Hello,

We build plasma etch tools and need a water-cooled VHF RF power generator to feed the chamber through our matching network. We expect to buy 400 a year, at no more than 15,000 euros each. You are an electronics builder with a small metal shop, so please plan without moulds or dies, and with one RF technician for tuning.

We need at least 2,200 W at 60 MHz into 50 ohm. The RF output is a 7-16 jack. Our cable guard takes two M4 screws 77 mm apart across the jack. Its pin enters the case by 8 mm, 40.5 mm left of the jack's axis and 18 mm above it.

Mains is 208 V, three phases and earth, 32 A at most. The cable hangs down in front of the unit, with a heavy-duty rectangular three-pole hood that plugs in downwards. Control uses a D-sub 15, a D-sub 9 and an RJ45.

Cooling water is 8 L/min at up to 35 °C and 6 bar. It is treated for copper and stainless steel and must not touch aluminium. Hoses fit G3/8 male ends and are tightened to 30 N·m. A leaking joint must not wet anything live.

The bay is 500 mm wide, 170 mm high and 600 mm deep, connectors included, plugs and hoses not. Side brackets take M5 screws at 0, 89, 231 and 320 mm along, in two rows 61 mm apart; a rear stay takes four M5 on 426 x 61 mm. The unit may weigh 45 kg. Our hoist handle has four M6 screws in a row, 25.5 and 90 mm either side of its middle.

Power must drop if a cover or the cable guard comes off, our interlock loop opens or the water stops, and stay off until the host resets it. Air openings must be under 5 mm. Repairs are done at our depot, but fans wear out first, so they must come out without disturbing the electronics.

Regards

**Design reasoning**

**1. What the brief asks of the power chain**

I design for 2,500 W, so that 2,200 W leaves room for losses and tuning. Into 50 ohm that is √(2,500 × 50) = 354 V and 7.1 A rms. I budget 4,400 W from the mains, or 4,400 / (1.73 × 208) = 12.2 A a phase at unity power factor. I reckon with 15 A, because a rectifier draws peaks; the AWG8 wires are sized for the breaker's 32 A. About 1.9 kW becomes heat, and some 150 W of it goes to the air.

**2. Water for the power stages, air for the rest**

Air alone would need about 570 m³/h to carry 1,900 W at a 10 K rise. Two 120 mm fans give 370 m³/h even with nothing in their way. So the units that give off most of the heat sit on a water-cooled plate, and the fans cool coils, boards and the 24 V supply.

**3. One cold plate across the middle of the case**

With all units on one face, they would cover about 70 % of the plate before any wiring, and the switching supplies would stand beside the RF stages. I use both faces instead: RF stages, filter and contactor above, converters, rectifier and directional coupler below. The 20 mm plate screens one side from the other. Each converter lies under its own amplifier, and two busbars drop 47 mm to it through a window.

This stack sets the height. The coupler with its lid needs 43 mm below the plate, and the rail devices and the 24 V supply on its deck need up to 72 mm above it. The case comes to 152 mm.

**4. Keeping water off aluminium and joints out of the case**

Channels drilled in an aluminium plate would wet aluminium. A copper plate of 442 x 395.5 x 20 mm would weigh 31 kg, most of the 45 kg allowed. I choose a 6061 plate with one unbroken 12 x 1 mm copper tube in a milled groove, bedded in conductive epoxy.

- Six passes, 59 mm apart, bring both ends to the front and put two straights under each amplifier.
- The groove leaves 7.5 mm of metal under the amplifiers. The spreaders' screws stand 10.5 mm from the tube's axis, so 2.4 mm remains between thread and groove.
- The bends lie free in 16 mm wide pockets, so that the straights find their grooves.
- The ends are silver-brazed into stainless bosses that stand out through the front panel. The screwed joints are outside the case; the brazed ones end at the panel's inner face, in front of the plate.
- A 10 mm stainless fork grips two flats on each boss and takes the hose spanner's torque to the plate.

**5. Two amplifiers and a combiner**

The chosen push-pull transistor is rated 1,800 W, so one cannot give 2,500 W. Two amplifiers of 1,350 W each feed a lumped Wilkinson combiner. A direct parallel joint would save the isolation resistor, but a failed amplifier would then load the good one. Here the resistor takes half of 1,350 W, 675 W, and is rated 800 W. How hot its flange then gets, and what the rating falls to, is still to be worked out.

Each transistor is soldered in a trench in an 8 mm copper spreader, which widens the heat path before it meets the plate. The trench is 0.8 mm deep and brings the leads level with the board's top. Holes in the shield deck let the technician set the bias with the deck on.

**6. Bought supplies**

A six-diode bridge makes about 1.35 × 208 = 280 V DC. Two isolated converters turn it into 65 V at up to 32 A, one for each amplifier. At 400 units a year and 15,000 euros, developing and approving our own converters would not pay, so they are bought, like the filter, contactor and 24 V supply.

**7. A stepped front for a plug that comes from above**

A flat front would put the mains inlet sideways. I bend the connector panel to a step with a 42 mm shelf, and the inlet stands upright on it. Its screw heads span 36 mm. Signal sockets sit in the riser behind; water, RF output and breaker are in the lower face.

**8. Sheet case, bare and conductive**

With no dies allowed, the case is 5052 sheet, punched and bent: 1.5 mm for walls and panels, 2 mm for covers, which need depth for countersunk M4 heads. It stays bare so that the screwed seams conduct and hold the RF in. Air holes are 4 mm.

The fans sit on a partition 55 mm in front of the rear panel's inner face. With that panel off, they unscrew backwards.

**9. Lifting**

The cover is too thin to lift by. The handle's screws pass through it into a 20 mm square bar, which stands on two posts bolted to the cold plate. With 380 N at the handle's middle and posts 388 mm apart, the moment is 380 × 206 × 182 / 388 = 36,700 N·mm. Across a tapped hole, 14 mm of width remains, giving 36,700 / 933 = 39 MPa, against a yield of at least 240 MPa for 6061-T6.

**10. Shutting down**

Two cover switches, a guard switch, a 65 °C cut-out between the transistors and the tool's loop all act on the contactor. Its spring opens it, and a latch on the control board holds it off until the host resets it.

The control board feeds the fans only while the loop is closed, so they stop with the power.

**Making**

- Case sheets: turret punch and press brake, with pressed-in clinch nuts.
- Cold plate, coupler body, spreaders: milled.
- Water tube, coils, windings: bent on CNC benders from drawn copper.
- Bosses: turned, with milled flats. Boss flanges, inlet plate, coupler lid, copper straps: laser cut.
- Bars, posts, coupler rod: sawn from stock and drilled; bars and rod are also tapped.
- RF conductors: silver plated, because at 60 MHz the current runs in the outer 8 µm or so.
- Bought: converters, rectifier, filter, breaker, contactor, fans, connectors, transistors, cores and fasteners.

**Assembly**

1. Braze the bosses to the tube, pressure-test it and bed it in the plate.
2. Screw on the supplies below and the amplifiers above, then the open coupler, combiner, driver and switchgear.
3. Fit the shield deck with its 24 V supply, then the control board.
4. Screw on the walls and the wired connector panel.
5. Fit the output jack, solder the coupler's rod and close its lid. Fit boss flanges and nipples.
6. Fit the fan partition, hoist bar and rear panel, test into a dummy load with the interlock switches held in, under a guard that cuts the mains when it is opened and has holes for an insulated tool to set the bias, and close the covers.

**Check against the brief**

- 2,200 W at 60 MHz: designed for 2,500 W; to be tested. The output transformer's tuning capacitors are chosen on test.
- Mains under 32 A: met on the power budget, about 15 A; to be confirmed at full power.
- Bay: met. 445 of 500 mm wide, about 155 of 170 mm high over the inlet's lever, 515 of 600 mm deep over the water nipples.
- 45 kg: met. The unit is rated at 38.6 kg; the pieces add up to about 24 kg by estimate.
- Connectors, guard, brackets, stay and handle: met, on the given patterns: guard screws 77 mm apart, its pin 40.5 mm left of the jack and 18 mm up, brackets at 0, 89, 231 and 320 mm in rows 61 mm apart, stay 426 x 61 mm, handle 25.5 and 90 mm off its middle.
- Water: met for materials, as it touches copper, stainless steel and silver braze but no aluminium; whether its treatment suits the braze must be asked of the buyer. 8 L/min takes up 1,750 W at a rise of 3.1 K; the pressure drop has yet to be calculated. Keeping leaks off live parts is missed as drawn, and to be tested once mended: the screwed joints are outside the case, but air outlets lie just below them and just above the left one, the breaker's unsealed rocker is just above one, and a brazed joint could seep behind the panel. A splash guard must shield the outlets and the rocker from the hose joints, and a gutter behind the panel must drain seepage from the brazed ones to the outside, clear of the outlets; the guard may cost some airflow, which has to be measured. Still to be worked out are the splash guard's shape, which must leave a spanner room at the hose nuts and clear the tool's cable guard, whose outline the brief doesn't give, and the gutter's way out on the right, where only about 6 mm lie between the nut of the cable guard's screw and the outlet. The bore is 10 mm at its narrowest, before any flattening in the bends. Tightness at 6 bar is to be tested, with each tube proved at 9 bar.
- 30 N·m on the hoses: to be tested. The fork has 0.15 mm play a side, so a boss can turn about 1.3° before it bears. Turning the fork within its screw holes takes up about half of this; the rest twists the tube's end, and whether the braze and epoxy there bear it must be worked out before release.
- Shutdown and reset: missed at low output if the water stops, and at the rear panel, which can come off with the power on and the fans running. It needs a switch of its own in the loop. The switch's place behind the fan partition and its wires' way there, clear of the fans and the mains terminals, are still to be worked out. The rest is to be tested. After water loss the cut-out should open within 30 to 70 s, by estimate. It feels heat, not flow, so at low output it may open much later or never: a flow switch must be added, unless the buyer, still to be asked, accepts this.
- Air openings under 5 mm: met, 4 mm.
- Fan change: met, with only the rear panel off. Its switch will open the contactor and stop the fans, but the fuse terminals behind them stay live, so the mains must be off first.
- 15,000 euros: not costed; parts and hours must be priced first. Bought converters, bare sheet and a plain bent tube serve it.
- No moulds or dies: met, no piece listed under Making needs its own. One RF technician: not shown; 400 units a year leave about 4 hours for each, and the tuning must be timed.

The weakest point is transistor temperature. I estimate flanges at about 89 °C with 35 °C water. The metal and epoxy between transistor and water add to it, and the first unit must be measured. The transformer cores, estimated at up to 100 °C at their glue line, come next.

The model below doesn't yet have the rear panel's switch, the flow switch, the splash guard or the gutter. I will not release the generator for building until all four are drawn in and tried; only the flow switch may be left out, if the buyer accepts that.

design.py (build123d, millimetres) builds the pieces and their assembly, and ends with product, the parts list, where each made piece names the folder of its shop programs. Its other words: bodies: what moves as one, the first standing still; joins: how the copies of a body hold; joints: a tree, each at 0 in the pose drawn; holds_by: the pair that keeps a setting, or hand, or load; stops: copies that meet at the end of a range; order: each copy with the way it comes from, and how far; show: about six seconds of the product at work; part_of: the larger machine; yearly: how many are made in a year; spec: the ratings, loads, sizes and flows of such a product; harnesses: wires and cables with their ends, holds and runs, cut to length. Part 1 of 3:

FILE: design.py
"""Water-cooled VHF plasma generator: 208 V three-phase in, 2.5 kW at 60 MHz out."""
import math

from build123d import *


UP, DOWN, FRONT, BACK, LEFT, RIGHT = (0, 0, 1), (0, 0, -1), (0, -1, 0), (0, 1, 0), (-1, 0, 0), (1, 0, 0)
ON, UNDER = (Align.CENTER, Align.CENTER, Align.MIN), (Align.CENTER, Align.CENTER, Align.MAX)
PITCH = {3: 0.5, 4: 0.7, 5: 0.8, 6: 1}
CLEAR = {3: 3.4, 4: 4.5, 5: 5.5, 6: 6.6}
SUNK, SUNK_HOLE = {3: 5.6, 4: 7.5}, {3: CLEAR[3], 4: 4.6}  # DIN 965 heads
SPRING = {3: (3.1, 6.2, 0.8), 4: (4.1, 7.6, 0.9), 5: (5.1, 9.2, 1.2)}  # DIN 127 B washers, pressed flat
CLINCH = {3: (4.2, 6.3, 1.5), 4: (5.4, 7.9, 2), 5: (6.4, 8.7, 2)}  # shank, body, height


def grid(xs, ys, z=0):
    return [(x, y, z) for x in xs for y in ys]


def moved(points, *origins, lift=0):
    return [(x + a, y + b, z + c + lift) for a, b, c in origins for x, y, z in points]


def placed(place, points):
    return [tuple(round(v, 3) for v in (place * Pos(p)).position) for p in points]


# Case. Its sheets, the cold plate and the tube share one origin: on the floor, under the middle of the riser.
WIDTH, DEPTH, HEIGHT = 445, 425, 152
STEP, SHELF_Z = 42, 121
T, COVER_T, FLANGE, RELIEF = 1.5, 2, 16, 3  # bend radius = thickness
SIDE, INNER, RIM_Z = WIDTH / 2, WIDTH / 2 - T, HEIGHT - COVER_T
END_FLANGE = WIDTH - 2 * FLANGE - 1  # length of the flanges between those of the walls
END_INSET, SIDE_INSET = 7.5, 8.5
ROW_X = [77.5 * k for k in range(-2, 3)]
ROW_Y = [21, *[DEPTH / 2 + 59 * (k - 2.5) for k in range(6)], DEPTH - 21]
PARTITION_Y, PARTITION_ROW, PARTITION_EAR, VENT_EAR = 367, 376, 387, 416
EAR_Z, EAR_H, FRONT_EAR = (16, 76, 136), 132, (-17.5, 82)
MOUNT_Y, MOUNT_Z, MOUNT_X = (0, 89, 231, 320), (37, 98), 213
VENT_X, VENT_D, VENT_PITCH, VENT_COUNT = 112, 4, (5.7, 4.7), (30, 24)
EXHAUST = {(42, 8): [(-80, -STEP, 93)], (24, 8): [(-38, -STEP, 28)], (12, 4): grid((-172, 172), [-STEP], 19)}
INLET, INLET_BASE, INLET_HOLES = (90.5, -20, SHELF_Z), (53, 27), grid((-34, 34), (-14, 14))
INLET_PLATE, INLET_FEET = (78, 36, 4), grid((-22, 22), [0], -T)
INLET_BODY, INLET_PITCH, INLET_TAIL = (50, 24, 20), 10.2, 18
PIVOT, LEVER_BRIDGE = (6, 0, 6), 29
STUD = (182, 0, 135)
PORT_Z = 134.5
PORTS = {"valve": (-101, 12, 16), "baud": (-81, 14, 14), "network": (-24, 18, 16)}  # x, width, height
DSUB_Z, DSUB_H, DSUB_PEG, UNC_4 = 133.85, 12.5, 9.5, (2.84, 0.635)
DSUBS = {15: ((-135, T, DSUB_Z), 33.3), 9: ((-53, T, DSUB_Z), 25)}  # pins: flange, between the jack posts; IEC 60807-3
JACK_POSTS = [(x + s * span / 2, 0, z) for (x, _, z), span in DSUBS.values() for s in (-1, 1)]
LAMPS = grid((-176, -168.5, -161), [0], 133.6)  # power, RF on, fault
HOIST_SUNK, HOIST_Y, HOIST_X = 8.8, 176, [12 + x for x in (-90, -25.5, 25.5, 90)]
HOIST_BAR, POST_X, POST_SINK, SWITCH_X = (406, 20, 20), 194, 12, -45
LACING_Y, LACING_Z, LACING_D = (-2, 285), 26, 10  # bars

# Water circuit
PLATE_Z, PLATE_T, PLATE_END = 58, 20, 355  # thickness and length
TOP, BOTTOM = PLATE_Z + PLATE_T / 2, PLATE_Z - PLATE_T / 2
PLATE_ROW = [57.5 * k for k in range(7)]
WATER_X, BOSS_D, BOSS_L, BOSS_SCREW = 147.5, 25, 28 + T, 23
BOSS_FLANGE, BOSS_FLATS, TUBE_SEAT = (62, 33, 10), (21, 11.6), (12.1, 10)
TUBE_D, TUBE_WALL, GROOVE, PASSES, TURN_Y, TUBE_END = 12, 1, 12.1, 6, (12, 305), T - STEP - TUBE_SEAT[1]
TUBE_R, TUBE_Z = WATER_X / (PASSES - 1), BOTTOM + 6.5
HAIRPINS = [(TUBE_R * (2 * k + 1) - WATER_X, TURN_Y[1 - k % 2], (-1) ** k) for k in range(PASSES - 1)]  # middle, way of the bulge
BEND_ROOM, BEND_DEPTH, BEND_LEG = 16, 12.8, 20  # the bends lie free, so that the straights find their grooves
PIPE_D, PIPE_PITCH, PIPE_CORE, PIPE_DEPTH, PIPE_RUNOUT, PIPE_ENTERS = 16.66, 1.337, 14.95, 15, 2.5, 10  # Rp 3/8, ISO 7-1

# RF stages on the plate
AMP_X, AMP_Y, AMP, SPREADER_T, BOARD_GAP = (-4 * TUBE_R, 0), 152, (96, 140, 0.8), 8, 20
AMPS = grid(AMP_X, [AMP_Y], TOP + SPREADER_T + AMP[2])  # top faces of the amplifier boards
AMP_HOLES, AMP_OUT, AMP_PLUG, AMP_TRIM = grid((-40, 40), (-48, -12, 36)), -32, (-34, -30, 0), (30, -36, 0)
FET_Y, FET, FET_LEAD, TRENCH = -30, (32.3, 10.2, 1.6), 6.85, (37, 10.6, 2.5, 0.8)
CORE_Y, CORE, CORE_POST, CORE_BACK = 8, (44, 16, 12), 15, 4
STRAP_T, STRAP_Z, STRAP_REACH, STRAP_SLIT = 0.8, 6.5, 25, 4
SLEEVE = (16, 18, 15)  # bore, outside, length
WINDING = {"wire": 2, "r": 11.5, "pitch": 3.5, "turns": 2.5, "z": 9.5, "lead": 22, "bend": 4}
WINDING_LEGS = grid((-WINDING["r"], WINDING["r"]), [CORE_Y + WINDING["lead"] + WINDING["bend"]])
BAR, BAR_X, BAR_Y, BAR_Z, LINK = (12, 1.5), 9, 230, 30, (8, 0.5)
DRIVER, DRIVER_AT, DRIVER_HOLES = (182, 56, 1.6), (-43, 34, TOP), grid((-85, 0, 85), (-22, 22))
COMBINER, COMBINER_AT, COMBINER_HOLES = (216, 100, 1.6), (-58, 292, TOP), grid((-102, 10, 102), (-45, 45))
COIL_WIRE, COIL_R, COIL_PITCH, COIL_LEG = 3, 10, 6, 19
COMBINER_TURNS, FILTER_TURNS = 3.5, 2.5  # 180 nH and 125 nH
COILS = [(-37, -5, 0, COMBINER_TURNS), (25, -5, 0, COMBINER_TURNS), (14, 24, 90, FILTER_TURNS), (62, 29, 0, FILTER_TURNS)]
COIL_LEGS = [tuple((Pos(x, y) * Rot(0, 0, a) * Pos(*leg)).position) for x, y, a, n in COILS for leg in ((COIL_R, 0), (-COIL_R, -n * COIL_PITCH))]
LOAD, LOAD_AT, LOAD_HOLES = (9.5, 25, 1.6), (-58, 12, 0), grid([0], (-9.2, 9.2))
BALANCE, BALANCE_AT, BALANCE_HOLES = (26.4, 48.3, 3), (-16, -36, 0), grid([0], (-18.4, 18.4))  # takes 675 W if one amplifier stops
POCKET = (16, 3)  # keeps the metal away from leads that pass through a board
OUT_PAD, LAUNCH_PIN, LAUNCH_D, LAUNCH_HOLES, LAUNCH_EXIT = (102, -30, 0), 3, 10, grid([0], (-11, 11)), (14, 0, -16)
LAUNCH_AT = moved([OUT_PAD], COMBINER_AT, lift=-PLATE_T)[0]

# Directional coupler under the plate, its x toward the output
COUPLER, COUPLER_X, COUPLER_HOLES, COUPLER_SINK = (108, 58, 39), 3 * TUBE_R, grid((-48, 48), (-23, 23)), (8, 6.5)
COUPLER_AT = Plane((COUPLER_X, T - STEP + COUPLER[0] / 2, BOTTOM), FRONT, DOWN).location
CAVITY, CAVITY_Z, LID_HOLES = (84, 44), 17.2, grid((-36, 0, 36), (-25.5, 25.5))
SENSOR, SENSOR_HOLES = (80, 42, 1.6), grid((-35, 10), (-15, 15))
FEEDS, CROSSING = grid((34.5, 27.5), [COUPLER[1] / 2], CAVITY_Z + SENSOR[2] + 0.4), (30, 8, 1)  # forward, reflected; relief under the forward track
LACING_SEAT, LACING_SOCKET = (COUPLER_AT.position.Y - LACING_Y[0], COUPLER[1] / 2, BOTTOM - LACING_Z), (LACING_D + 0.2, 4)
JACK_FLANGE, JACK_L, JACK_PITCH, JACK_SEAT, PLUG_L = 32, 18.5, 24.7, (16.2, 13), 48  # 7-16 flange, IEC 61169-4
JACK_HOLES = grid(*[(-JACK_PITCH / 2, JACK_PITCH / 2)] * 2)
LINE_D, LINE_Z, LINE_PLAY = 6, 23, 0.5
LINE_L = COUPLER[0] + T - 2 * JACK_SEAT[1] - LINE_PLAY
JACK = (COUPLER_X, -STEP, BOTTOM - LINE_Z)
JACKS = [Pos(JACK) * Rot(90, 0, 0), Pos(JACK) * Pos(0, COUPLER[0] + T) * Rot(-90, 0, 0)]  # output, input
HOOD_NUTS, HOOD_PIN = moved(grid((-38.5, 38.5), [T]), JACK), (48, -STEP, BOTTOM - 5)  # for the guard on the tool's RF cable, whose pin presses a switch

# Mains and supplies
BREAKER, BREAKER_AT, BREAKER_POLE, BREAKER_ROW = (57.5, 42, 50.8), (172, T - STEP, 92.5), 19, 14
BREAKER_HOLES, BREAKER_BED = [(x, 0, z) for x in (-BREAKER_POLE, BREAKER_POLE) for z in (-21, 21)], (62, 56, 5, 2.5)
ROCKER_HOLE, ROCKER_PIVOT, ROCKER_TILT = (19, 31), (0, 4, 0), 8
RAIL, RAIL_AT, RAIL_HOLES, POLE, DIN_H, DIN_TERMINAL = (104, 35, 7.5), (155, 278, TOP), grid((-37, 37), [0]), 17.8, 85, 30
DIN_SCREW, END_STOP, RAIL_POLES, COMB_D = (-36.5, DIN_TERMINAL + 14.5), (6, 44, 23), 5, 14
FUSES_AT, COMB_AT, CONTACTOR_AT = moved(grid((-1.5 * POLE, 0, POLE), [0]), RAIL_AT, lift=2)
END_STOPS = moved(grid([s * (RAIL_POLES * POLE + END_STOP[0]) / 2 for s in (-1, 1)], [0]), COMB_AT)
FILTER, FILTER_AT, FILTER_HOLES, FILTER_ROW = (56, 120, 40), (158, 117, TOP), grid((-22, 22), (-66, 66)), 28
BRIDGE_AT, BRIDGE_HOLES, BRIDGE_H = (150, 215, BOTTOM), grid((-33, 33), [0]), 24
CONVERTER, CONVERTER_HOLES = (105, 176, 38), grid((-46, 46), (-70, 66))
WAY, BLOCK, OUTPUT_T, ENABLE_X = 12, (13, 14), 8, 30  # terminal blocks
CONVERTERS = grid(AMP_X, [BAR_Y - OUTPUT_T - CONVERTER[1] / 2], BOTTOM)
WINDOWS = [*[(x, BAR_Y + 1, 38, 14) for x in AMP_X], (178, 348, 50, 40), (-17, -29, 24, 14)]  # busbars, mains, signals
EARTHS = [(112, 75, TOP), (77, 235, TOP)]
CUTOUT_AT, CUTOUT_HOLES = (sum(AMP_X) / 2, AMP_Y + FET_Y, TOP), grid([0], (-12, 12))  # between the transistors; drops the contactor if the water fails
FAN_S, FAN_T, FAN_BORE, FAN_HUB, FAN_FLANGE, FAN_HOLES = 120, 38, 115.6, 54, 5, [(x, 0, z) for x in (-52.5, 52.5) for z in (-52.5, 52.5)]
FANS, FAN_SOCKET, FAN_GROMMET = grid((-VENT_X, VENT_X), [PARTITION_Y], HEIGHT / 2), 6, (-30, PARTITION_Y, 118)

# Shield deck and what it carries
DECK_X, DECK_Y, DECK_Z, DECK_FOOT, DECK_VENTS = (-172, 58), (2, 343.5), 109.5, 11.5, (36, 6)
DECK_HOLES = grid((DECK_X[0] - 7, DECK_X[1] + 7), range(13, 334, 80), TOP) + grid((AMP_X[0], CUTOUT_AT[0], AMP_X[1]), (DECK_Y[0] - 7, DECK_Y[1] + 7), TOP)
STANDOFF, GROMMET_D = 18, 20
CONTROL, CONTROL_AT = (184, 100, 1.6), (-90, 53, DECK_Z - T + STANDOFF)
CONTROL_HOLES = grid((-70, -18, 34, 86), [-27]) + grid((-70, 8, 86), [32])
SOCKET_PEGS = moved([(x, T + DSUB_PEG, 0) for x, _, _ in JACK_POSTS] + grid([PORTS["network"][0] + x for x in (-6.35, 6.35)], [11.15]), (-CONTROL_AT[0], -CONTROL_AT[1], 0))
AUX, AUX_AT, AUX_HOLES = (97, 129, 30), (5, 266, DECK_Z), grid((-38.5, 38.5), (-52.5, 52.5))
AUX_BLOCK, AUX_WAY = (11.5, -AUX[1] / 2, 12), 9.5
GROMMETS = grid([28], (24, 52), DECK_Z) + [(x + AMP_PLUG[0], AMP_Y + AMP_PLUG[1], DECK_Z) for x in AMP_X]
BRACKET, BRACKET_AT, BRACKET_HOLES = (34, 30, 45, 4), (-118, -25, BOTTOM), grid((-10, 10), [24])  # length, foot, upright, wall
SWITCH_AT = (SWITCH_X, HOIST_Y - HOIST_BAR[1] / 2, RIM_Z - 10)
SWITCHES = [Pos(SWITCH_AT) * Rot(90, 0, 0), Pos(BRACKET_AT[0], BRACKET_AT[1] + BRACKET[3], COVER_T + 10) * Rot(-90, 0, 0),
            Pos(HOOD_PIN[0] - 34, -24, BOTTOM) * Rot(180, 0, 0)]  # top cover, bottom cover, guard of the RF cable
SWITCH_TAPS = [placed(place, [(-11.1, 5.15, 0), (11.1, -5.15, 0)]) for place in SWITCHES]
SWITCH_TABS = [placed(place, [(-8.75, -13, 5.15), (21.9, -1.5, 5.15)]) for place in SWITCHES]  # common, normally open
SWITCH_PRESSED = (5.9, 5.9, 0)
TIES = [*[("Shield deck-1", (x, y, DECK_Z), UP, BACK) for x, y in ((-85, 160), (-70, 240), (-62, 315))],
        *[("Hoist bar-1", (x, *SWITCH_AT[1:]), FRONT, RIGHT) for x in (55, 140)],
        *[("Cold plate-1", (x, y, TOP), UP, way) for x, y, way in ((92, 290, FRONT), (104, 215, FRONT), (15, -29, LEFT))],
        *[("Cold plate-1", (x, y, BOTTOM), DOWN, way) for x, y, way in ((170, 300, FRONT), (115, 152, LEFT), (60, 110, FRONT), (-59, -33, LEFT))],
        ("Fan partition-1", (-15, PARTITION_Y, 80), FRONT, DOWN)]  # stuck on, place, way out, way of the wires

# Where the sheets are screwed together
ROWS = {"Left wall": [grid([SIDE_INSET - SIDE], ROW_Y)] * 2, "Right wall": [grid([SIDE - SIDE_INSET], ROW_Y)] * 2,
        "Connector panel": [grid(ROW_X, [END_INSET]), grid(ROW_X, [END_INSET - STEP])],
        "Fan partition": [grid(ROW_X, [PARTITION_ROW])] * 2, "Vent panel": [grid(ROW_X, [DEPTH - END_INSET])] * 2}  # top, bottom
TOP_SCREWS, BOTTOM_SCREWS = ([(x, y, z) for rows in ROWS.values() for x, y, _ in rows[k]] for k, z in enumerate((HEIGHT, 0)))
EARS = {"Connector panel": [FRONT_EAR], "Fan partition": [(PARTITION_EAR, z) for z in EAR_Z], "Vent panel": [(VENT_EAR, z) for z in EAR_Z]}
WALL_SCREWS = [(held, (s * SIDE, y, z), (s, 0, 0)) for s, bars in ((-1, LACING_Y), (1, LACING_Y[1:]))
               for held, row in {"Cold plate": [(y, PLATE_Z) for y in PLATE_ROW] + [(y, LACING_Z) for y in bars], **EARS}.items() for y, z in row]
WALL_TAP = (3, 10, 4)  # thread, depth, and the countersink that clears the screw's cone
NUTS = {3: [(sheet, (s * (INNER - T), y, z), (-s, 0, 0)) for sheet, ears in EARS.items() for s in (-1, 1) for y, z in ears],
        4: [(sheet, (x, y, z), way) for sheet, rows in ROWS.items() for row, z, way in zip(rows, (RIM_Z - T, COVER_T + T), (DOWN, UP)) for x, y, _ in row]
        + [("Fan partition", p, FRONT) for p in moved(FAN_HOLES, *FANS)] + [("Connector panel", p, BACK) for p in HOOD_NUTS],
        5: [(sheet, (s * INNER, y, z), (-s, 0, 0)) for sheet, s in (("Left wall", -1), ("Right wall", 1)) for y in MOUNT_Y for z in MOUNT_Z]
        + [("Vent panel", (x, DEPTH - T, z), FRONT) for x in (-MOUNT_X, MOUNT_X) for z in MOUNT_Z]}  # sheet, seat, way of the body
BOSSES = grid((-WATER_X, WATER_X), [T - STEP], TUBE_Z)
BOSS_HOLES = moved(grid((-BOSS_SCREW, BOSS_SCREW), [0]), *BOSSES)
POST, POSTS = (8, 12, RIM_Z - HOIST_BAR[2] - TOP), grid((-POST_X, POST_X), [HOIST_Y], TOP)
BOARD_TAPS = moved(DRIVER_HOLES, DRIVER_AT) + moved(COMBINER_HOLES + moved(LOAD_HOLES, LOAD_AT), COMBINER_AT)
UNDER_TAPS = moved(CONVERTER_HOLES, *CONVERTERS) + moved(BRIDGE_HOLES, BRIDGE_AT)
UPPER_TAPS = moved(FILTER_HOLES, FILTER_AT) + moved(moved(BALANCE_HOLES, BALANCE_AT), COMBINER_AT)
PLATE_TAPS = [(BOARD_TAPS + DECK_HOLES + moved(CUTOUT_HOLES, CUTOUT_AT), UP, 3, 8),
              (moved(AMP_HOLES, *grid(AMP_X, [AMP_Y], TOP)) + moved(RAIL_HOLES, RAIL_AT) + UPPER_TAPS, UP, 4, 11),
              (EARTHS, UP, 5, 10), (POSTS, UP, 6, 12), (UNDER_TAPS + placed(COUPLER_AT, COUPLER_HOLES), DOWN, 4, 9),
              (moved(LAUNCH_HOLES, LAUNCH_AT) + moved(BRACKET_HOLES, BRACKET_AT) + SWITCH_TAPS[2], DOWN, 3, 7),
              *[(grid([s * INNER], PLATE_ROW, PLATE_Z), (s, 0, 0), *WALL_TAP) for s in (-1, 1)],
              (BOSS_HOLES, FRONT, 5, 11)]  # mouths, way out, thread, depth
PLATE_POCKETS = moved(COIL_LEGS + [OUT_PAD], COMBINER_AT)


def at(point, way=UP):
    return Plane(point, z_dir=way).location


def block(x, y, z, mode=Mode.ADD):
    """A box between two values on each axis."""
    with Locations(tuple(sum(span) / 2 for span in (x, y, z))):
        Box(*[abs(b - a) for a, b in (x, y, z)], mode=mode)


def pegs(points, way, d, height):
    with Locations(*[at(p, way) for p in points]):
        Cylinder(d / 2, height, align=ON)


def holes(points, way, d, depth):
    with Locations(*[at(p, way) for p in points]):
        Cylinder(d / 2, depth, align=UNDER, mode=Mode.SUBTRACT)


def tapped(points, way, d, depth, mouth=0):
    holes(points, way, d, depth)
    holes(points, way, d - PITCH[d], depth + 3 * PITCH[d])
    if mouth:
        with Locations(*[at(p, way) for p in points]):
            CounterSinkHole(d / 2, mouth / 2, depth, 90)


def countersunk(points, way, d):
    with Locations(*[at(p, way) for p in points]):
        CounterSinkHole(SUNK_HOLE[d] / 2, SUNK[d] / 2, COVER_T, 90)


def nut_holes(sheet):
    for d, nuts in NUTS.items():
        for way in sorted({w for s, _, w in nuts if s == sheet}):
            holes([p for s, p, w in nuts if (s, w) == (sheet, way)], way, CLINCH[d][0], T)


def folded(plane, corners, width, t=T):
    """A strip bent along the corners of its middle line, half its width to each side of the plane."""
    with BuildPart() as strip:
        with BuildSketch(plane):
            with BuildLine():
                FilletPolyline(*corners, radius=1.5 * t)
            trace(line_width=t)
        extrude(amount=width / 2, both=True)
    return strip.part


def turned(*profile):
    """A profile of (radius, z) revolved about z."""
    with BuildPart() as part:
        with BuildSketch(Plane.XZ):
            Polygon(*profile, align=None)
        revolve(axis=Axis.Z)
    return part.part


def perforate(middles, count, turn=0):
    """Fields of staggered holes in a panel whose near face holds their middles."""
    (across, high), (dx, dz) = count, VENT_PITCH
    rim = Wire.make_rect((across + 0.5) * dx, (high + 0.5) * dz)
    vents = [Pos(dx * (i + j % 2 / 2 - across / 2 + 0.25), dz * (high / 2 - j - 0.5)) * Wire.make_circle(VENT_D / 2) for j in range(high) for i in range(across)]
    with Locations(*[Pos(p) * Rot(0, 0, turn) * Rot(-90, 0, 0) for p in middles]):
        add(Solid.extrude(Face(rim), (0, 0, T)), mode=Mode.SUBTRACT)
        add(Solid.extrude(Face(rim, vents), (0, 0, T)))


def d_shape(middle, width, height, depth, mode=Mode.ADD):
    """The outline of a D-sub shell, drawn out toward the front."""
    with BuildPart(mode=Mode.PRIVATE) as shell:
        with BuildSketch(Plane(middle, RIGHT, FRONT)) as outline:
            Trapezoid(width, height, 80, rotation=180)
            fillet(outline.vertices(), 0.3 * height)
        extrude(amount=depth)
    add(shell.part, mode=mode)


def side_ears(y, reach, z, height):
    x = INNER - T / 2
    return folded(Plane.XY.offset(z), [(-x, reach), (-x, y), (x, y), (x, reach)], height)


def notch_panel(web, top_web, inward, ear_z, ear_h):
    """Frees an end panel's corners for the walls' flanges and its sides for the ears, with bend reliefs."""
    for s in (-1, 1):
        end = s * END_FLANGE / 2
        for y, z, down in ((top_web, RIM_Z, -1), (web, COVER_T, 1)):
            rise = (z, z + down * (2 * T + 1))
            block((end, s * SIDE), (y, y + inward * FLANGE), rise, Mode.SUBTRACT)
            block((end + s * RELIEF, s * SIDE), (y, y + inward * T), rise)
        edge, through = s * (INNER - 2 * T - 1), (web, web + inward * T)
        block((edge, s * SIDE), through, (ear_z - ear_h / 2 - RELIEF, ear_z + ear_h / 2 + RELIEF), Mode.SUBTRACT)


# ---------------------------------------------------------------- case
def make_top_cover():
    with BuildPart() as cover:
        block((-INNER, INNER), (T, DEPTH - T), (RIM_Z, HEIGHT))
        countersunk(TOP_SCREWS, UP, 4)
        with Locations(*grid(HOIST_X, [HOIST_Y], HEIGHT)):
            CounterSinkHole(CLEAR[6] / 2, HOIST_SUNK / 2, COVER_T, 90)
    return cover.part


def make_bottom_cover():
    with BuildPart() as cover:
        block((-INNER, INNER), (T - STEP, DEPTH - T), (0, COVER_T))
        countersunk(BOTTOM_SCREWS, DOWN, 4)
    return cover.part


def make_wall(s):
    """s is -1 for the left wall and 1 for the right."""
    x, lip, front, rear = s * (SIDE - T / 2), s * (SIDE - FLANGE), T - STEP, DEPTH - T
    with BuildPart() as wall:
        for start, z in ((T, RIM_Z - T / 2), (front, COVER_T + T / 2)):
            add(folded(Plane.XZ.offset(-(start + rear) / 2), [(lip, z), (x, z), (x, SHELF_Z - T)], rear - start))
        block((lip, s * SIDE), (front, front + T), (SHELF_Z - 2 * T, SHELF_Z), Mode.SUBTRACT)  # clears the shelf's bend
        countersunk([p for _, p, way in WALL_SCREWS if way[0] == s], (s, 0, 0), 3)
        nut_holes("Right wall" if s > 0 else "Left wall")
    return wall.part


def make_connector_panel():
    riser, face, top, shelf, low = T / 2, T / 2 - STEP, RIM_Z - T / 2, SHELF_Z - T / 2, COVER_T + T / 2
    with BuildPart() as panel:
        add(folded(Plane.YZ, [(FLANGE, top), (riser, top), (riser, shelf), (face, shelf), (face, low), (FLANGE - STEP, low)], WIDTH))
        notch_panel(-STEP, 0, 1, FRONT_EAR[1], 20)
        add(side_ears(face, FRONT_EAR[0] + 7.5, FRONT_EAR[1], 20))
        with Locations(INLET):
            Box(INLET_BASE[0] + 0.5, INLET_BASE[1] + 0.5, T, align=UNDER, mode=Mode.SUBTRACT)
        holes(moved(INLET_HOLES, INLET), UP, CLEAR[4], T)
        for x, w, h in PORTS.values():
            block((x - w / 2, x + w / 2), (0, T), (PORT_Z - h / 2, PORT_Z + h / 2), Mode.SUBTRACT)
        holes([STUD], FRONT, 6, T)
        for middle, span in DSUBS.values():
            d_shape(middle, span - 5, 10, T, Mode.SUBTRACT)
        holes(JACK_POSTS, FRONT, 3.1, T)
        holes(LAMPS + [HOOD_PIN], FRONT, CLEAR[4], T)
        with Locations(BREAKER_AT):
            Box(ROCKER_HOLE[0], 2 * T, ROCKER_HOLE[1], mode=Mode.SUBTRACT)
        holes(moved(BREAKER_HOLES, BREAKER_AT), BACK, CLEAR[3], T)
        holes([JACK], FRONT, JACK_SEAT[0] + 0.4, T)
        holes(placed(JACKS[0], JACK_HOLES), FRONT, CLEAR[3], T)
        holes(BOSSES, BACK, BOSS_D + 1, T)
        holes(BOSS_HOLES, BACK, CLEAR[5], T)
        nut_holes("Connector panel")
        for count, middles in EXHAUST.items():
            perforate(middles, count)
    return panel.part


def make_vent_panel():
    y, top, low = DEPTH - T / 2, RIM_Z - T / 2, COVER_T + T / 2
    with BuildPart() as panel:
        add(folded(Plane.YZ, [(DEPTH - FLANGE, top), (y, top), (y, low), (DEPTH - FLANGE, low)], WIDTH))
        notch_panel(DEPTH, DEPTH, -1, HEIGHT / 2, EAR_H)
        add(side_ears(y, DEPTH - FLANGE, HEIGHT / 2, EAR_H))
        nut_holes("Vent panel")
        perforate(grid((-VENT_X, VENT_X), [DEPTH - T], HEIGHT / 2), VENT_COUNT)
    return panel.part


def make_fan_partition():
    y, lip, top, low = PARTITION_Y + T / 2, PARTITION_ROW + 8, RIM_Z - T / 2, COVER_T + T / 2
    with BuildPart() as partition:
        add(folded(Plane.YZ, [(lip, top), (y, top), (y, low), (lip, low)], END_FLANGE))
        add(side_ears(y, PARTITION_EAR + 7, HEIGHT / 2, EAR_H))
        holes(FANS, FRONT, FAN_BORE, T)
        holes([FAN_GROMMET], FRONT, GROMMET_D, T)
        nut_holes("Fan partition")
    return partition.part


def make_shield_deck():  # a box over the RF stages
    foot, top, middle = TOP + T / 2, DECK_Z - T / 2, (sum(DECK_X) / 2, sum(DECK_Y) / 2)
    with BuildPart() as deck:
        for plane, (a, b), across in ((Plane.XZ.offset(-middle[1]), DECK_X, DECK_Y), (Plane.YZ.offset(middle[0]), DECK_Y, DECK_X)):
            hat = [(a - DECK_FOOT, foot), (a, foot), (a, top), (b, top), (b, foot), (b + DECK_FOOT, foot)]
            add(folded(plane, hat, across[1] - across[0] - 3 * T - 2))
        for y, turn in ((DECK_Y[0] - T / 2, 0), (DECK_Y[1] + T / 2, 180)):
            perforate([(middle[0], y, (foot + top) / 2)], DECK_VENTS, turn)
        holes(DECK_HOLES, DOWN, CLEAR[3] + 0.4, T)
        holes(moved(AUX_HOLES, AUX_AT), UP, CLEAR[3], T)
        holes(moved(CONTROL_HOLES, CONTROL_AT, lift=-STANDOFF), DOWN, CLINCH[3][0], T)
        holes(GROMMETS, UP, GROMMET_D, T)
        holes(moved([AMP_TRIM], *grid(AMP_X, [AMP_Y], DECK_Z)), UP, 6, T)  # to set the bias
    return deck.part


def make_inlet_plate():  # carries the inlet under the shelf
    with BuildPart() as plate:
        with BuildSketch():
            RectangleRounded(*INLET_PLATE[:2], 3)
            RectangleRounded(35, 13, 1, mode=Mode.SUBTRACT)
        extrude(amount=-INLET_PLATE[2])
        holes(INLET_HOLES, UP, 4, INLET_PLATE[2])
        holes(moved(INLET_FEET, (0, 0, T)), UP, CLEAR[3], INLET_PLATE[2])
    return plate.part


def make_hoist_bar():  # takes the lifting handle's four M6 screws
    with BuildPart() as bar:
        with Locations((0, HOIST_Y, RIM_Z)):
            Box(*HOIST_BAR, align=UNDER)
        tapped(grid(HOIST_X, [HOIST_Y], RIM_Z), UP, 6, 14)
        for d, depth in ((CLEAR[6], HOIST_BAR[2]), (11, POST_SINK)):
            holes(grid((-POST_X, POST_X), [HOIST_Y], RIM_Z), UP, d, depth)
        tapped(SWITCH_TAPS[0], FRONT, 3, 8)
    return bar.part


def make_hoist_post():
    return make_ring(*POST)


def make_lacing_bar():  # wires under the plate are tied to it
    with BuildPart() as bar:
        Cylinder(LACING_D / 2, 2 * INNER, rotation=(0, 90, 0))
        for s in (-1, 1):
            tapped([(s * INNER, 0, 0)], (s, 0, 0), *WALL_TAP)
    return bar.part


def make_short_lacing_bar():  # from the left wall to a socket in the coupler
    with BuildPart() as bar:
        pegs([(-INNER, 0, 0)], RIGHT, LACING_D, INNER + COUPLER_X - COUPLER[1] / 2 + LACING_SOCKET[1] - 0.5)
        tapped([(-INNER, 0, 0)], LEFT, *WALL_TAP)
    return bar.part


def make_switch_bracket():  # holds a switch against the bottom cover
    (length, foot, upright, wall), (x, y, z) = BRACKET, BRACKET_AT
    with BuildPart() as bracket:
        for deep, high in ((foot, wall), (wall, upright)):
            block((x - length / 2, x + length / 2), (y, y + deep), (z, z - high))
        holes(moved(BRACKET_HOLES, BRACKET_AT), UP, CLEAR[3], wall)
        holes(SWITCH_TAPS[1], BACK, 3, wall)
    return bracket.part


# ---------------------------------------------------------------- water circuit
def serpentine():
    """The tube's middle line."""
    with BuildLine() as line:
        for k in range(PASSES):
            x, (front, rear) = 2 * TUBE_R * k - WATER_X, TURN_Y
            Line((x, TUBE_END if k in (0, PASSES - 1) else front, TUBE_Z), (x, rear, TUBE_Z))
        for x, y, s in HAIRPINS:
            ThreePointArc((x - TUBE_R, y, TUBE_Z), (x, y + s * TUBE_R, TUBE_Z), (x + TUBE_R, y, TUBE_Z))
    return line.wire()


def make_water_tube():
    with BuildPart() as tube:
        with BuildSketch(Plane((-WATER_X, TUBE_END, TUBE_Z), RIGHT, FRONT)):
            Circle(TUBE_D / 2)
            Circle(TUBE_D / 2 - TUBE_WALL, mode=Mode.SUBTRACT)
        sweep(path=serpentine())
    return tube.part


def make_cold_plate():
    with BuildPart() as plate:
        block((-INNER, INNER), (T - STEP, PLATE_END), (BOTTOM, TOP))
        with BuildSketch(Plane((-WATER_X, TUBE_END, TUBE_Z - 5), RIGHT, FRONT)):
            SlotCenterToCenter(10, GROOVE, rotation=90)
        sweep(path=serpentine(), mode=Mode.SUBTRACT)
        with BuildSketch(*[Plane((x, y, BOTTOM), (s, 0, 0), UP) for x, y, s in HAIRPINS]):
            SlotArc(Edge.make_circle(TUBE_R, start_angle=0, end_angle=180), BEND_ROOM)
            with Locations(*grid((-TUBE_R, TUBE_R), [-BEND_LEG / 2])):
                SlotCenterToCenter(BEND_LEG, BEND_ROOM, rotation=90)
        extrude(amount=BEND_DEPTH, dir=UP, mode=Mode.SUBTRACT)
        with BuildSketch(Plane((BREAKER_AT[0], BREAKER_AT[1] + BREAKER[1] / 2, TOP))):
            RectangleRounded(*BREAKER_BED[:3])
        extrude(amount=-BREAKER_BED[3], mode=Mode.SUBTRACT)
        holes([LAUNCH_AT], DOWN, LAUNCH_D + 0.2, PLATE_T)
        with BuildSketch(Plane.XY.offset(BOTTOM)):
            for x, y, w, h in WINDOWS:
                with Locations((x, y)):
                    RectangleRounded(w, h, 5)
        extrude(amount=PLATE_T, mode=Mode.SUBTRACT)
        holes(PLATE_POCKETS, UP, *POCKET)
        for taps in PLATE_TAPS:
            tapped(*taps)
    return plate.part


def make_water_boss():
    """Silver-brazed on the tube's end, outside the case."""
    with BuildPart() as boss:
        Cylinder(BOSS_D / 2, BOSS_L, align=ON)
        chamfer(boss.edges().sort_by(Axis.Z)[-1], 0.5)
        for d, depth in ((PIPE_D, PIPE_DEPTH), (PIPE_CORE, PIPE_DEPTH + PIPE_RUNOUT), (TUBE_D - 2 * TUBE_WALL, BOSS_L)):
            holes([(0, 0, BOSS_L)], UP, d, depth)
        holes([(0, 0, 0)], DOWN, *TUBE_SEAT)
        for s in (-1, 1):
            block((s * BOSS_FLATS[0] / 2, s * BOSS_D), (-BOSS_D, BOSS_D), (0, BOSS_FLATS[1]), Mode.SUBTRACT)
    return boss.part


def make_boss_flange():  # a fork on the boss's flats that takes the spanner's torque
    with BuildPart() as flange:
        with BuildSketch():
            with Locations((0, -6.5)):
                RectangleRounded(*BOSS_FLANGE[:2], 5)
            RectangleRounded(BOSS_FLATS[0] + 0.3, BOSS_D + 1, 4, mode=Mode.SUBTRACT)
        extrude(amount=BOSS_FLANGE[2])
        holes(grid((-BOSS_SCREW, BOSS_SCREW), [0]), DOWN, CLEAR[5], BOSS_FLANGE[2])
    return flange.part


# ---------------------------------------------------------------- RF stages
def board(size, drills, windows=()):
    with BuildPart() as pcb:
        Box(*size, align=ON)
        for points, d in drills:
            holes(points, DOWN, d, size[2])
        for point, w, h in windows:
            with BuildSketch(Plane(point)):
                RectangleRounded(w + 1, h + 1, 1)
            extrude(amount=size[2], mode=Mode.SUBTRACT)
    return pcb.part


def make_control_board():
    return board(CONTROL, [(CONTROL_HOLES + SOCKET_PEGS, 3.2)])


def make_driver_board():
    return board(DRIVER, [(DRIVER_HOLES, 3.2)])


def make_amplifier_board():
    return board(AMP, [(WINDING_LEGS, WINDING["wire"] + 0.2)], [((0, FET_Y, 0), *FET[:2]), *[(p, 8, 8) for p in AMP_HOLES]])  # the screws bear on the copper


def make_combiner_board():
    return board(COMBINER, [(COMBINER_HOLES, 3.2), (COIL_LEGS, COIL_WIRE + 0.2), ([OUT_PAD], LAUNCH_PIN + 0.2)], [(LOAD_AT, *LOAD[:2]), (BALANCE_AT, *BALANCE[:2])])


def make_coupler_board():
    return board(SENSOR, [(SENSOR_HOLES, 3.2)])


def make_heat_spreader():
    with BuildPart() as spreader:
        Box(*AMP[:2], SPREADER_T, align=UNDER)
        with BuildSketch(Plane((0, FET_Y, 0))):
            RectangleRounded(*TRENCH[:3])
        extrude(amount=-TRENCH[3], mode=Mode.SUBTRACT)
        holes(AMP_HOLES, UP, CLEAR[4], SPREADER_T)
        holes(WINDING_LEGS, UP, *POCKET)
    return spreader.part


def make_primary_strap():
    """The output transformer's single turn: a foot on each drain, and a centre tap that feeds them."""
    foot, top, knee = STRAP_T / 2, STRAP_Z - STRAP_T / 2, STRAP_REACH - 6
    with BuildPart() as strap:
        add(folded(Plane.YZ, [(-STRAP_REACH, foot), (-knee, foot), (-knee, top), (knee, top), (knee, foot), (STRAP_REACH, foot)], 32, STRAP_T))
        with BuildSketch():
            Circle(15)
            Rectangle(24, STRAP_REACH, align=(Align.CENTER, Align.MAX))
            Rectangle(12, STRAP_REACH, align=(Align.CENTER, Align.MIN))
            Circle(SLEEVE[1] / 2 + 0.05, mode=Mode.SUBTRACT)
            Rectangle(STRAP_SLIT, STRAP_REACH, align=(Align.CENTER, Align.MAX), mode=Mode.SUBTRACT)
        extrude(amount=STRAP_Z + 1, mode=Mode.INTERSECT)
    return strap.part


def make_primary_sleeve():
    """Soldered in the strap's eye, slit in line. It spreads the turn along the whole secondary and keeps the leakage flux out of the core."""
    with BuildPart() as sleeve:
        add(make_ring(*SLEEVE))
        Box(STRAP_SLIT, *SLEEVE[1:], align=(Align.CENTER, Align.MAX, Align.MIN), mode=Mode.SUBTRACT)
    return sleeve.part


def make_secondary_winding():
    """Passes each window of the core three times; coupled at 0.79, it steps the voltage up 2.35 times."""
    wire, r, pitch, turns, z, lead, bend = WINDING.values()
    with BuildPart() as winding:
        with BuildLine() as path:
            Helix(pitch, turns * pitch, r, center=(0, 0, z))
            for x, level in ((r, z), (-r, z + turns * pitch)):
                FilletPolyline((x, -lead - bend, -AMP[2]), (x, -lead - bend, level), (x, 0, level), radius=bend)
        with BuildSketch(Plane((r, -lead - bend, -AMP[2]))):
            Circle(wire / 2)
        sweep(path=path.wire())
    return winding.part


def make_coil(turns):
    with BuildPart() as coil:
        with BuildLine() as path:
            Helix(COIL_PITCH, turns * COIL_PITCH, COIL_R)
            for x, z in ((COIL_R, 0), (-COIL_R, turns * COIL_PITCH)):
                Line((x, -COIL_LEG, z), (x, 0, z))
        with BuildSketch(Plane((COIL_R, -COIL_LEG, 0), z_dir=BACK)):
            Circle(COIL_WIRE / 2)
        sweep(path=path.wire())
    return coil.part


def make_rf_link():
    """Steps down from an amplifier board's edge to the next board."""
    width, t = LINK
    low, knee = TOP + DRIVER[2] - AMPS[0][2] + t / 2, BOARD_GAP - 1
    return folded(Plane.YZ, [(-9, t / 2), (knee, t / 2), (knee, low), (BOARD_GAP + 9, low)], width, t)


def make_busbar():
    (width, t), drop = BAR, BAR_Z - AMPS[0][2]
    with BuildPart() as bar:
        add(folded(Plane.YZ, [(-19, t / 2), (t / 2, t / 2), (t / 2, drop - 8)], width, t))
        holes([(0, 0, drop)], FRONT, CLEAR[5] + 0.5, t)
    return bar.part


def make_coupler_body():
    length, width, height = COUPLER
    with BuildPart() as body:
        Box(*COUPLER, align=ON)
        with BuildSketch(Plane.XY.offset(CAVITY_Z)):
            RectangleRounded(*CAVITY, 4.5)
        extrude(amount=height, mode=Mode.SUBTRACT)
        with BuildSketch(Plane((FEEDS[0][0], 0, CAVITY_Z))):
            SlotCenterToCenter(*CROSSING[:2], rotation=90)
        extrude(amount=-CROSSING[2], mode=Mode.SUBTRACT)
        for s in (-1, 1):
            holes([(s * length / 2, 0, LINE_Z)], (s, 0, 0), *JACK_SEAT)
            tapped([(s * length / 2, y, LINE_Z + z) for y, z, _ in JACK_HOLES], (s, 0, 0), 3, 9)
        for d, depth in ((CLEAR[4], height), COUPLER_SINK):
            holes(moved(COUPLER_HOLES, (0, 0, height)), UP, d, depth)
        holes(FEEDS, BACK, 3, (width - CAVITY[1]) / 2)
        holes([LACING_SEAT], BACK, *LACING_SOCKET)
        tapped(moved(SENSOR_HOLES, (0, 0, CAVITY_Z)) + moved(LID_HOLES, (0, 0, height)), UP, 3, 8)
    return body.part


def make_coupler_lid():
    with BuildPart() as lid:
        Box(CAVITY[0] + 4, COUPLER[1] + 2, T, align=ON)
        holes(LID_HOLES, DOWN, CLEAR[3], T)
    return lid.part


def make_main_line():
    """Screwed on the studs of both jacks, with play at the outer one, and soldered there before the lid goes on."""
    with BuildPart() as line:
        Cylinder(LINE_D / 2, LINE_L, align=ON)
        for z, way in ((0, DOWN), (LINE_L, UP)):
            tapped([(0, 0, z)], way, 3, 8, 3.6)
    return line.part


def make_ring(bore, d, height):
    with BuildPart() as ring:
        Cylinder(d / 2, height, align=ON)
        Hole(bore / 2)
    return ring.part


# ---------------------------------------------------------------- bought parts
def make_cross_screw(d, length, sunk=False):
    """ISO 7045 pan head, or DIN 965 countersunk."""
    head, top = (SUNK[d], 0) if sunk else {3: (5.6, 2.4), 4: (8, 3.1), 5: (9.5, 3.7)}[d]
    with BuildPart() as screw:
        if sunk:
            Cone(d / 2, head / 2, (head - d) / 2, align=UNDER)
        else:
            Cylinder(head / 2, top, align=ON)
            fillet(screw.edges().sort_by(Axis.Z)[-1], 0.55 * top)
        Cylinder(d / 2, length, align=UNDER)
        with BuildSketch(Plane.XZ, Plane.YZ):
            Polygon((-0.52 * d, top), (-0.15 * d, top - 0.45 * d), (0.15 * d, top - 0.45 * d), (0.52 * d, top), align=None)
        extrude(amount=0.11 * d, both=True, mode=Mode.SUBTRACT)
    return screw.part


def make_cap_screw(d, length):
    with BuildPart() as screw:
        Cylinder((1.5 * d + 1) / 2, d, align=ON)
        Cylinder(d / 2, length, align=UNDER)
        with BuildSketch(Plane.XY.offset(d)):
            RegularPolygon(0.4 * d, 6, major_radius=False)
        extrude(amount=-0.55 * d, mode=Mode.SUBTRACT)
    return screw.part


def make_nut(d, flats, height):
    with BuildPart() as nut:
        with BuildSketch():
            RegularPolygon(flats / 2, 6, major_radius=False)
        extrude(amount=height)
        add(turned((d / 2, 0), (0.48 * flats, 0), (0.6 * flats, 0.07 * flats), (0.6 * flats, height - 0.07 * flats), (0.48 * flats, height), (d / 2, height)), mode=Mode.INTERSECT)
    return nut.part


def make_clinch_nut(d):
    shank, body, height = CLINCH[d]
    return turned((d / 2, -0.9), (shank / 2, -0.9), (shank / 2, 0), (body / 2, 0), (body / 2, height), (d / 2, height))


def make_earth_stud():
    return turned((0, 0), (3, 0), (3, 14.4), (2.4, 15), (0, 15))


def make_nipple():
    r = PIPE_D / 2
    with BuildPart() as nipple:
        add(turned((5, -PIPE_ENTERS), (r - 0.8, -PIPE_ENTERS), (r, 0.8 - PIPE_ENTERS), (r, 9.5), (r - 1, 9.5), (r - 1, 10.5), (r, 11.1), (r, 19.2), (r - 0.8, 20), (6.5, 20), (5, 17.5)))
        with Locations((0, 0, 3)):
            add(make_nut(12, 19, 6.5))
    return nipple.part


def make_grommet():
    return turned((7.5, 2), (12.5, 2), (12.5, 0), (10, 0), (10, -T), (12.5, -T), (12.5, -T - 2), (7.5, -T - 2))


def make_tie_mount():
    with BuildPart() as mount:
        Box(13, 13, 1, align=ON)
        Box(5, 8, 3.5, align=ON)
        block((-3, 3), (-2, 2), (1, 2.4), Mode.SUBTRACT)
    return mount.part


def make_inlet_housing():
    length, width, height = INLET_BODY
    with BuildPart() as housing:
        for size, radius, low, high in ((INLET_BASE, 3, -T, 1), ((length, width), 4.5, 1, height)):
            with BuildSketch(Plane.XY.offset(low)):
                RectangleRounded(*size, radius)
            extrude(amount=high - low)
        with BuildSketch(Plane.XY.offset(6)):
            RectangleRounded(length - 5, width - 4, 2.5)
        extrude(amount=height, mode=Mode.SUBTRACT)
        for y in (-5, 5):  # ribs that hold the insert
            block((1 - length / 2, length / 2 - 1), (y - 0.6, y + 0.6), (6, height - 4))
        Box(34, 12, 3 * height, mode=Mode.SUBTRACT)
        block((-INLET_BASE[0] / 2, -length / 2), (-2, 2), (1, height - 3))  # key for the hood
        with Locations(at(PIVOT, BACK)):
            Cylinder(2.5, INLET_BASE[1])
            Cylinder(2.5, width - 4, mode=Mode.SUBTRACT)
        holes(INLET_FEET, DOWN, 3, 6)
    return housing.part


def make_inlet_gasket():
    length, width, height = INLET_BODY
    with BuildPart() as gasket:
        with BuildSketch(Plane.XY.offset(height)):
            RectangleRounded(length - 1.4, width, 4.5)
            RectangleRounded(length - 6, width - 4, 2, mode=Mode.SUBTRACT)
        extrude(amount=1.4)
    return gasket.part


def make_inlet_insert():
    with BuildPart() as insert:
        block((-17, 17), (-6, 6), (-INLET_TAIL, 18))
        block((-16, 16), (-5, 5), (18, 22))
        block((-12, 12), (-6, 6), (18, 20))
        with BuildSketch(Plane.XY.offset(8)):
            RectangleRounded(30, 8, 3)
        extrude(amount=14, mode=Mode.SUBTRACT)
        pegs([(5, 4, 8)], UP, 2, 14)  # polarising rib
    return insert.part


def make_inlet_pin():
    return turned((0, 0), (2, 0), (2, 11), (1.5, 12), (0.9, 12), (0.9, 9), (0, 9))


def make_inlet_earth_clip():
    return folded(Plane.XY.offset(7.5), [(-2.7, 9.5), (-2.7, 6.5), (2.7, 6.5), (2.7, 9.5)], 15, 0.6)


def make_inlet_lever():
    t, half = 0.8, INLET_BODY[1] / 2 + 0.5
    back = LEVER_BRIDGE + t / 2
    with BuildPart() as lever:
        add(folded(Plane.XY.offset(16), [(0, -half), (back, -half), (back, half), (0, half)], 32, t))
        with BuildSketch(Plane.XZ) as cheek:
            Polygon((1.5, 2.4), (14, 2.4), (20, 1), (25, 1), (27, 8), (32, 8), (32, 15), (27, 15), (19, 25), (15, 32), (7, 31), (7, 28), (13, 28), (13, 22), (1.5, 11), align=None)
            fillet(cheek.vertices(), 1.2)
            with Locations(PIVOT[::2]):
                Circle(2.49, mode=Mode.SUBTRACT)
        extrude(amount=half + t, both=True, mode=Mode.INTERSECT)
        add(folded(Plane.XZ, [(back, 12), (back, 17), (back + 7, 21), (back + 12, 20)], 16, t))  # thumb tab
    return lever.part


def make_jack_shell():  # 7-16 jack, M29 x 1.5
    with BuildPart() as shell:
        Box(JACK_FLANGE, JACK_FLANGE, 4, align=ON)
        add(turned((0, 4), (13, 4), (13, 7.5), (14.5, 7.5), (14.5, JACK_L), (11.3, JACK_L), (11.3, 8), (9.2, 8), (9.2, 10.3), (0, 10.3)))
        Hole(8)
        holes(JACK_HOLES, DOWN, CLEAR[3], 4)
    return shell.part


def make_jack_contact():
    back = -JACK_SEAT[1]
    return turned((0, back - 6), (1.5, back - 6), (1.5, back), (3.5, back), (3.5, 8.4), (2.5, 8.4), (2.5, 1), (0, 1))


def make_line_plug():
    with BuildPart() as plug:
        with Locations((0, 0, 8.5)):
            add(make_nut(29, 32, 18))
        add(turned((0, JACK_L), (15, JACK_L), (15, 26.5), (10.5, 26.5), (10.5, 38), (4.5, 38), (4.5, PLUG_L), (0, PLUG_L)))
    return plug.part


def make_launcher():
    reach, _, drop = LAUNCH_EXIT
    with BuildPart() as launcher:
        Box(14, 29, 2, align=UNDER)
        Box(14, 14, 7 - drop, align=UNDER)
        pegs([(0, 0, drop)], RIGHT, 9, reach)
        holes(LAUNCH_HOLES, UP, CLEAR[3], 2)
    return launcher.part

def make_launcher_pin():
    with BuildPart() as pin:
        Cylinder(LAUNCH_PIN / 2, PLATE_T + 3, align=ON)
    return pin.part


def make_feedthrough():
    with BuildPart() as feed:
        with BuildSketch(Plane.XZ):
            RegularPolygon(2, 6, major_radius=False)
        extrude(amount=-3)
        pegs([(0, 0, 0)], FRONT, 3, 5)
        pegs([(0, 7, 0)], FRONT, 0.8, 18.5)
        block((-1, 1), (0, 0.5), (0, 4.25))  # earth tag
        block((-1, 1), (0, 7), (3.75, 4.25))
    return feed.part


def make_dsub(pins):
    span = DSUBS[pins][1]
    with BuildPart() as dsub:
        block((-span / 2 - 2.9, span / 2 + 2.9), (0, 12.7), (-DSUB_H / 2, DSUB_H / 2))
        d_shape((0, 0, 0), span - 7.8, 7.9, 6.2)
        holes([(x, -6.2, z) for n, z in ((pins // 2 + 1, 1.42), (pins // 2, -1.42)) for x in poles(n, 2.77)], FRONT, 1.2, 5)
        holes(grid((-span / 2, span / 2), [0]), FRONT, UNC_4[0], 6)
        pegs(grid((-span / 2, span / 2), [DSUB_PEG], -DSUB_H / 2), DOWN, 3, 3)
    return dsub.part


def make_jack_post():
    with BuildPart() as post:
        with BuildSketch():
            RegularPolygon(2.4, 6, major_radius=False, rotation=30)
            Circle(UNC_4[0] / 2, mode=Mode.SUBTRACT)
        extrude(amount=4.8)
        pegs([(0, 0, 1)], DOWN, UNC_4[0], 6.5)
    return post.part


def make_transistor():
    with BuildPart() as transistor:
        Box(*FET, align=ON)
        Box(FET[0] - 1.3, FET[1] - 0.8, 4.7, align=ON)
        with Locations(*grid((-FET_LEAD, FET_LEAD), [0], FET[2])):
            Box(11.7, 19, 0.15, align=ON)
    return transistor.part


def make_core_half():
    with BuildPart() as core:
        Box(*CORE, align=ON)
        holes([(0, 0, CORE[2])], UP, 33, CORE[2] - CORE_BACK)
        Cylinder(CORE_POST / 2, CORE[2], align=ON)
    return core.part


def make_flange_resistor():
    with BuildPart() as resistor:
        Box(*LOAD, align=ON)
        Box(LOAD[0], LOAD[0], 3.8, align=ON)
        block((-8.5, 8.5), (-1.5, 1.5), (LOAD[2], LOAD[2] + 0.15))
        holes(LOAD_HOLES, DOWN, 3.3, LOAD[2])
    return resistor.part


def make_balance_resistor():
    low = COMBINER[2] + 0.1
    with BuildPart() as resistor:
        Box(*BALANCE, align=ON)
        Box(BALANCE[0] - 1, BALANCE[0] - 1, 5.5, align=ON)
        add(folded(Plane.XZ, [(-19.5, low), (-15, low), (-15, 4.2), (15, 4.2), (15, low), (19.5, low)], 6, 0.2))
        holes(BALANCE_HOLES, DOWN, 4.3, BALANCE[2])
    return resistor.part


def make_breaker():
    _, depth, height = BREAKER
    with BuildPart() as breaker:
        Box(*BREAKER, align=(Align.CENTER, Align.MIN, Align.CENTER))
        Box(ROCKER_HOLE[0], 24, ROCKER_HOLE[1], mode=Mode.SUBTRACT)
        with Locations(at(ROCKER_PIVOT, RIGHT)):
            Cylinder(1.55, ROCKER_HOLE[0] + 6, mode=Mode.SUBTRACT)
        holes(BREAKER_HOLES, FRONT, 3, 5)
        for s in (-1, 1):  # line below, load above
            holes(grid(poles(3, BREAKER_POLE), [depth], s * BREAKER_ROW), BACK, 5, 10)
            holes(grid(poles(3, BREAKER_POLE), [depth - 6], s * height / 2), (0, 0, s), 6, 6)
    return breaker.part


def make_rocker():
    with BuildPart() as rocker:
        block((0.5 - ROCKER_HOLE[0] / 2, ROCKER_HOLE[0] / 2 - 0.5), (-7, 3), (-13, 13))
        Cylinder(1.5, ROCKER_HOLE[0] + 5.8, rotation=(0, 90, 0))
    return rocker.part


def make_rail():
    length, width, height = RAIL
    with BuildPart() as rail:
        Box(length, 27, height, align=ON)
        with Locations((0, 0, height)):
            Box(length, width, 1, align=UNDER)
            Box(length, 25, height - 1, align=UNDER, mode=Mode.SUBTRACT)
        holes(RAIL_HOLES, DOWN, CLEAR[4], 1)
    return rail.part


def poles(count, pitch=POLE):
    return [pitch * (k - (count - 1) / 2) for k in range(count)]


def rail_lips(width):
    """The foot of a device for a 35 x 7.5 rail, EN 60715."""
    Box(width, 32, 5.5, align=ON, mode=Mode.SUBTRACT)
    block((-width, width), (-17.6, 17.6), (4.5, 5.5), Mode.SUBTRACT)


def make_rail_device(count):
    with BuildPart() as device:
        Box(count * POLE, DIN_H, 49.5, align=ON)
        Box(count * POLE, 45, 68, align=ON)
        rail_lips(count * POLE)
        for s in (-1, 1):
            holes(grid(poles(count), [s * DIN_H / 2], DIN_TERMINAL), (0, s, 0), 5, 10)
            holes(grid(poles(count), [s * DIN_SCREW[0]], 49.5), UP, 9, 50.5 - DIN_SCREW[1])
        holes(grid(poles(count), DIN_SCREW[:1], DIN_SCREW[1]), UP, 4, 14)
    return device.part


def make_end_stop():
    """Its screw bears on the rail's floor and pulls the foot against the lips."""
    with BuildPart() as stop:
        Box(*END_STOP, align=ON)
        rail_lips(END_STOP[0])
        Hole(1.5)
    return stop.part


def make_comb():
    with BuildPart() as comb:
        Box(RAIL_POLES * POLE - 6, COMB_D, 16, align=(Align.CENTER, Align.MAX, Align.CENTER))
        pegs(grid(poles(RAIL_POLES), [0]), BACK, 5, 9)
        holes(grid(poles(RAIL_POLES)[-3:], [-COMB_D]), FRONT, 5, 10)
        holes(grid(poles(RAIL_POLES)[-3:], [6 - COMB_D], 8), UP, 5, 4)
    return comb.part


def make_terminal_block(count, pitch=WAY):
    """The wires go in at y = 0, toward +y."""
    with BuildPart() as strip:
        Box(count * pitch, *BLOCK, align=(Align.CENTER, Align.MIN, Align.CENTER))
        holes(grid(poles(count, pitch), [0]), FRONT, 5, 10)
        holes(grid(poles(count, pitch), [6], BLOCK[1] / 2), UP, 5, 3.5)  # the screws lie sunk, out of a finger's reach
    return strip.part


def make_line_filter():
    width, length, height = FILTER
    with BuildPart() as unit:
        Box(width, length - 2 * BLOCK[0], height, align=UNDER)
        Box(width, length + 24, 3, align=UNDER)
        holes(FILTER_HOLES, UP, CLEAR[4], 3)
    return unit.part
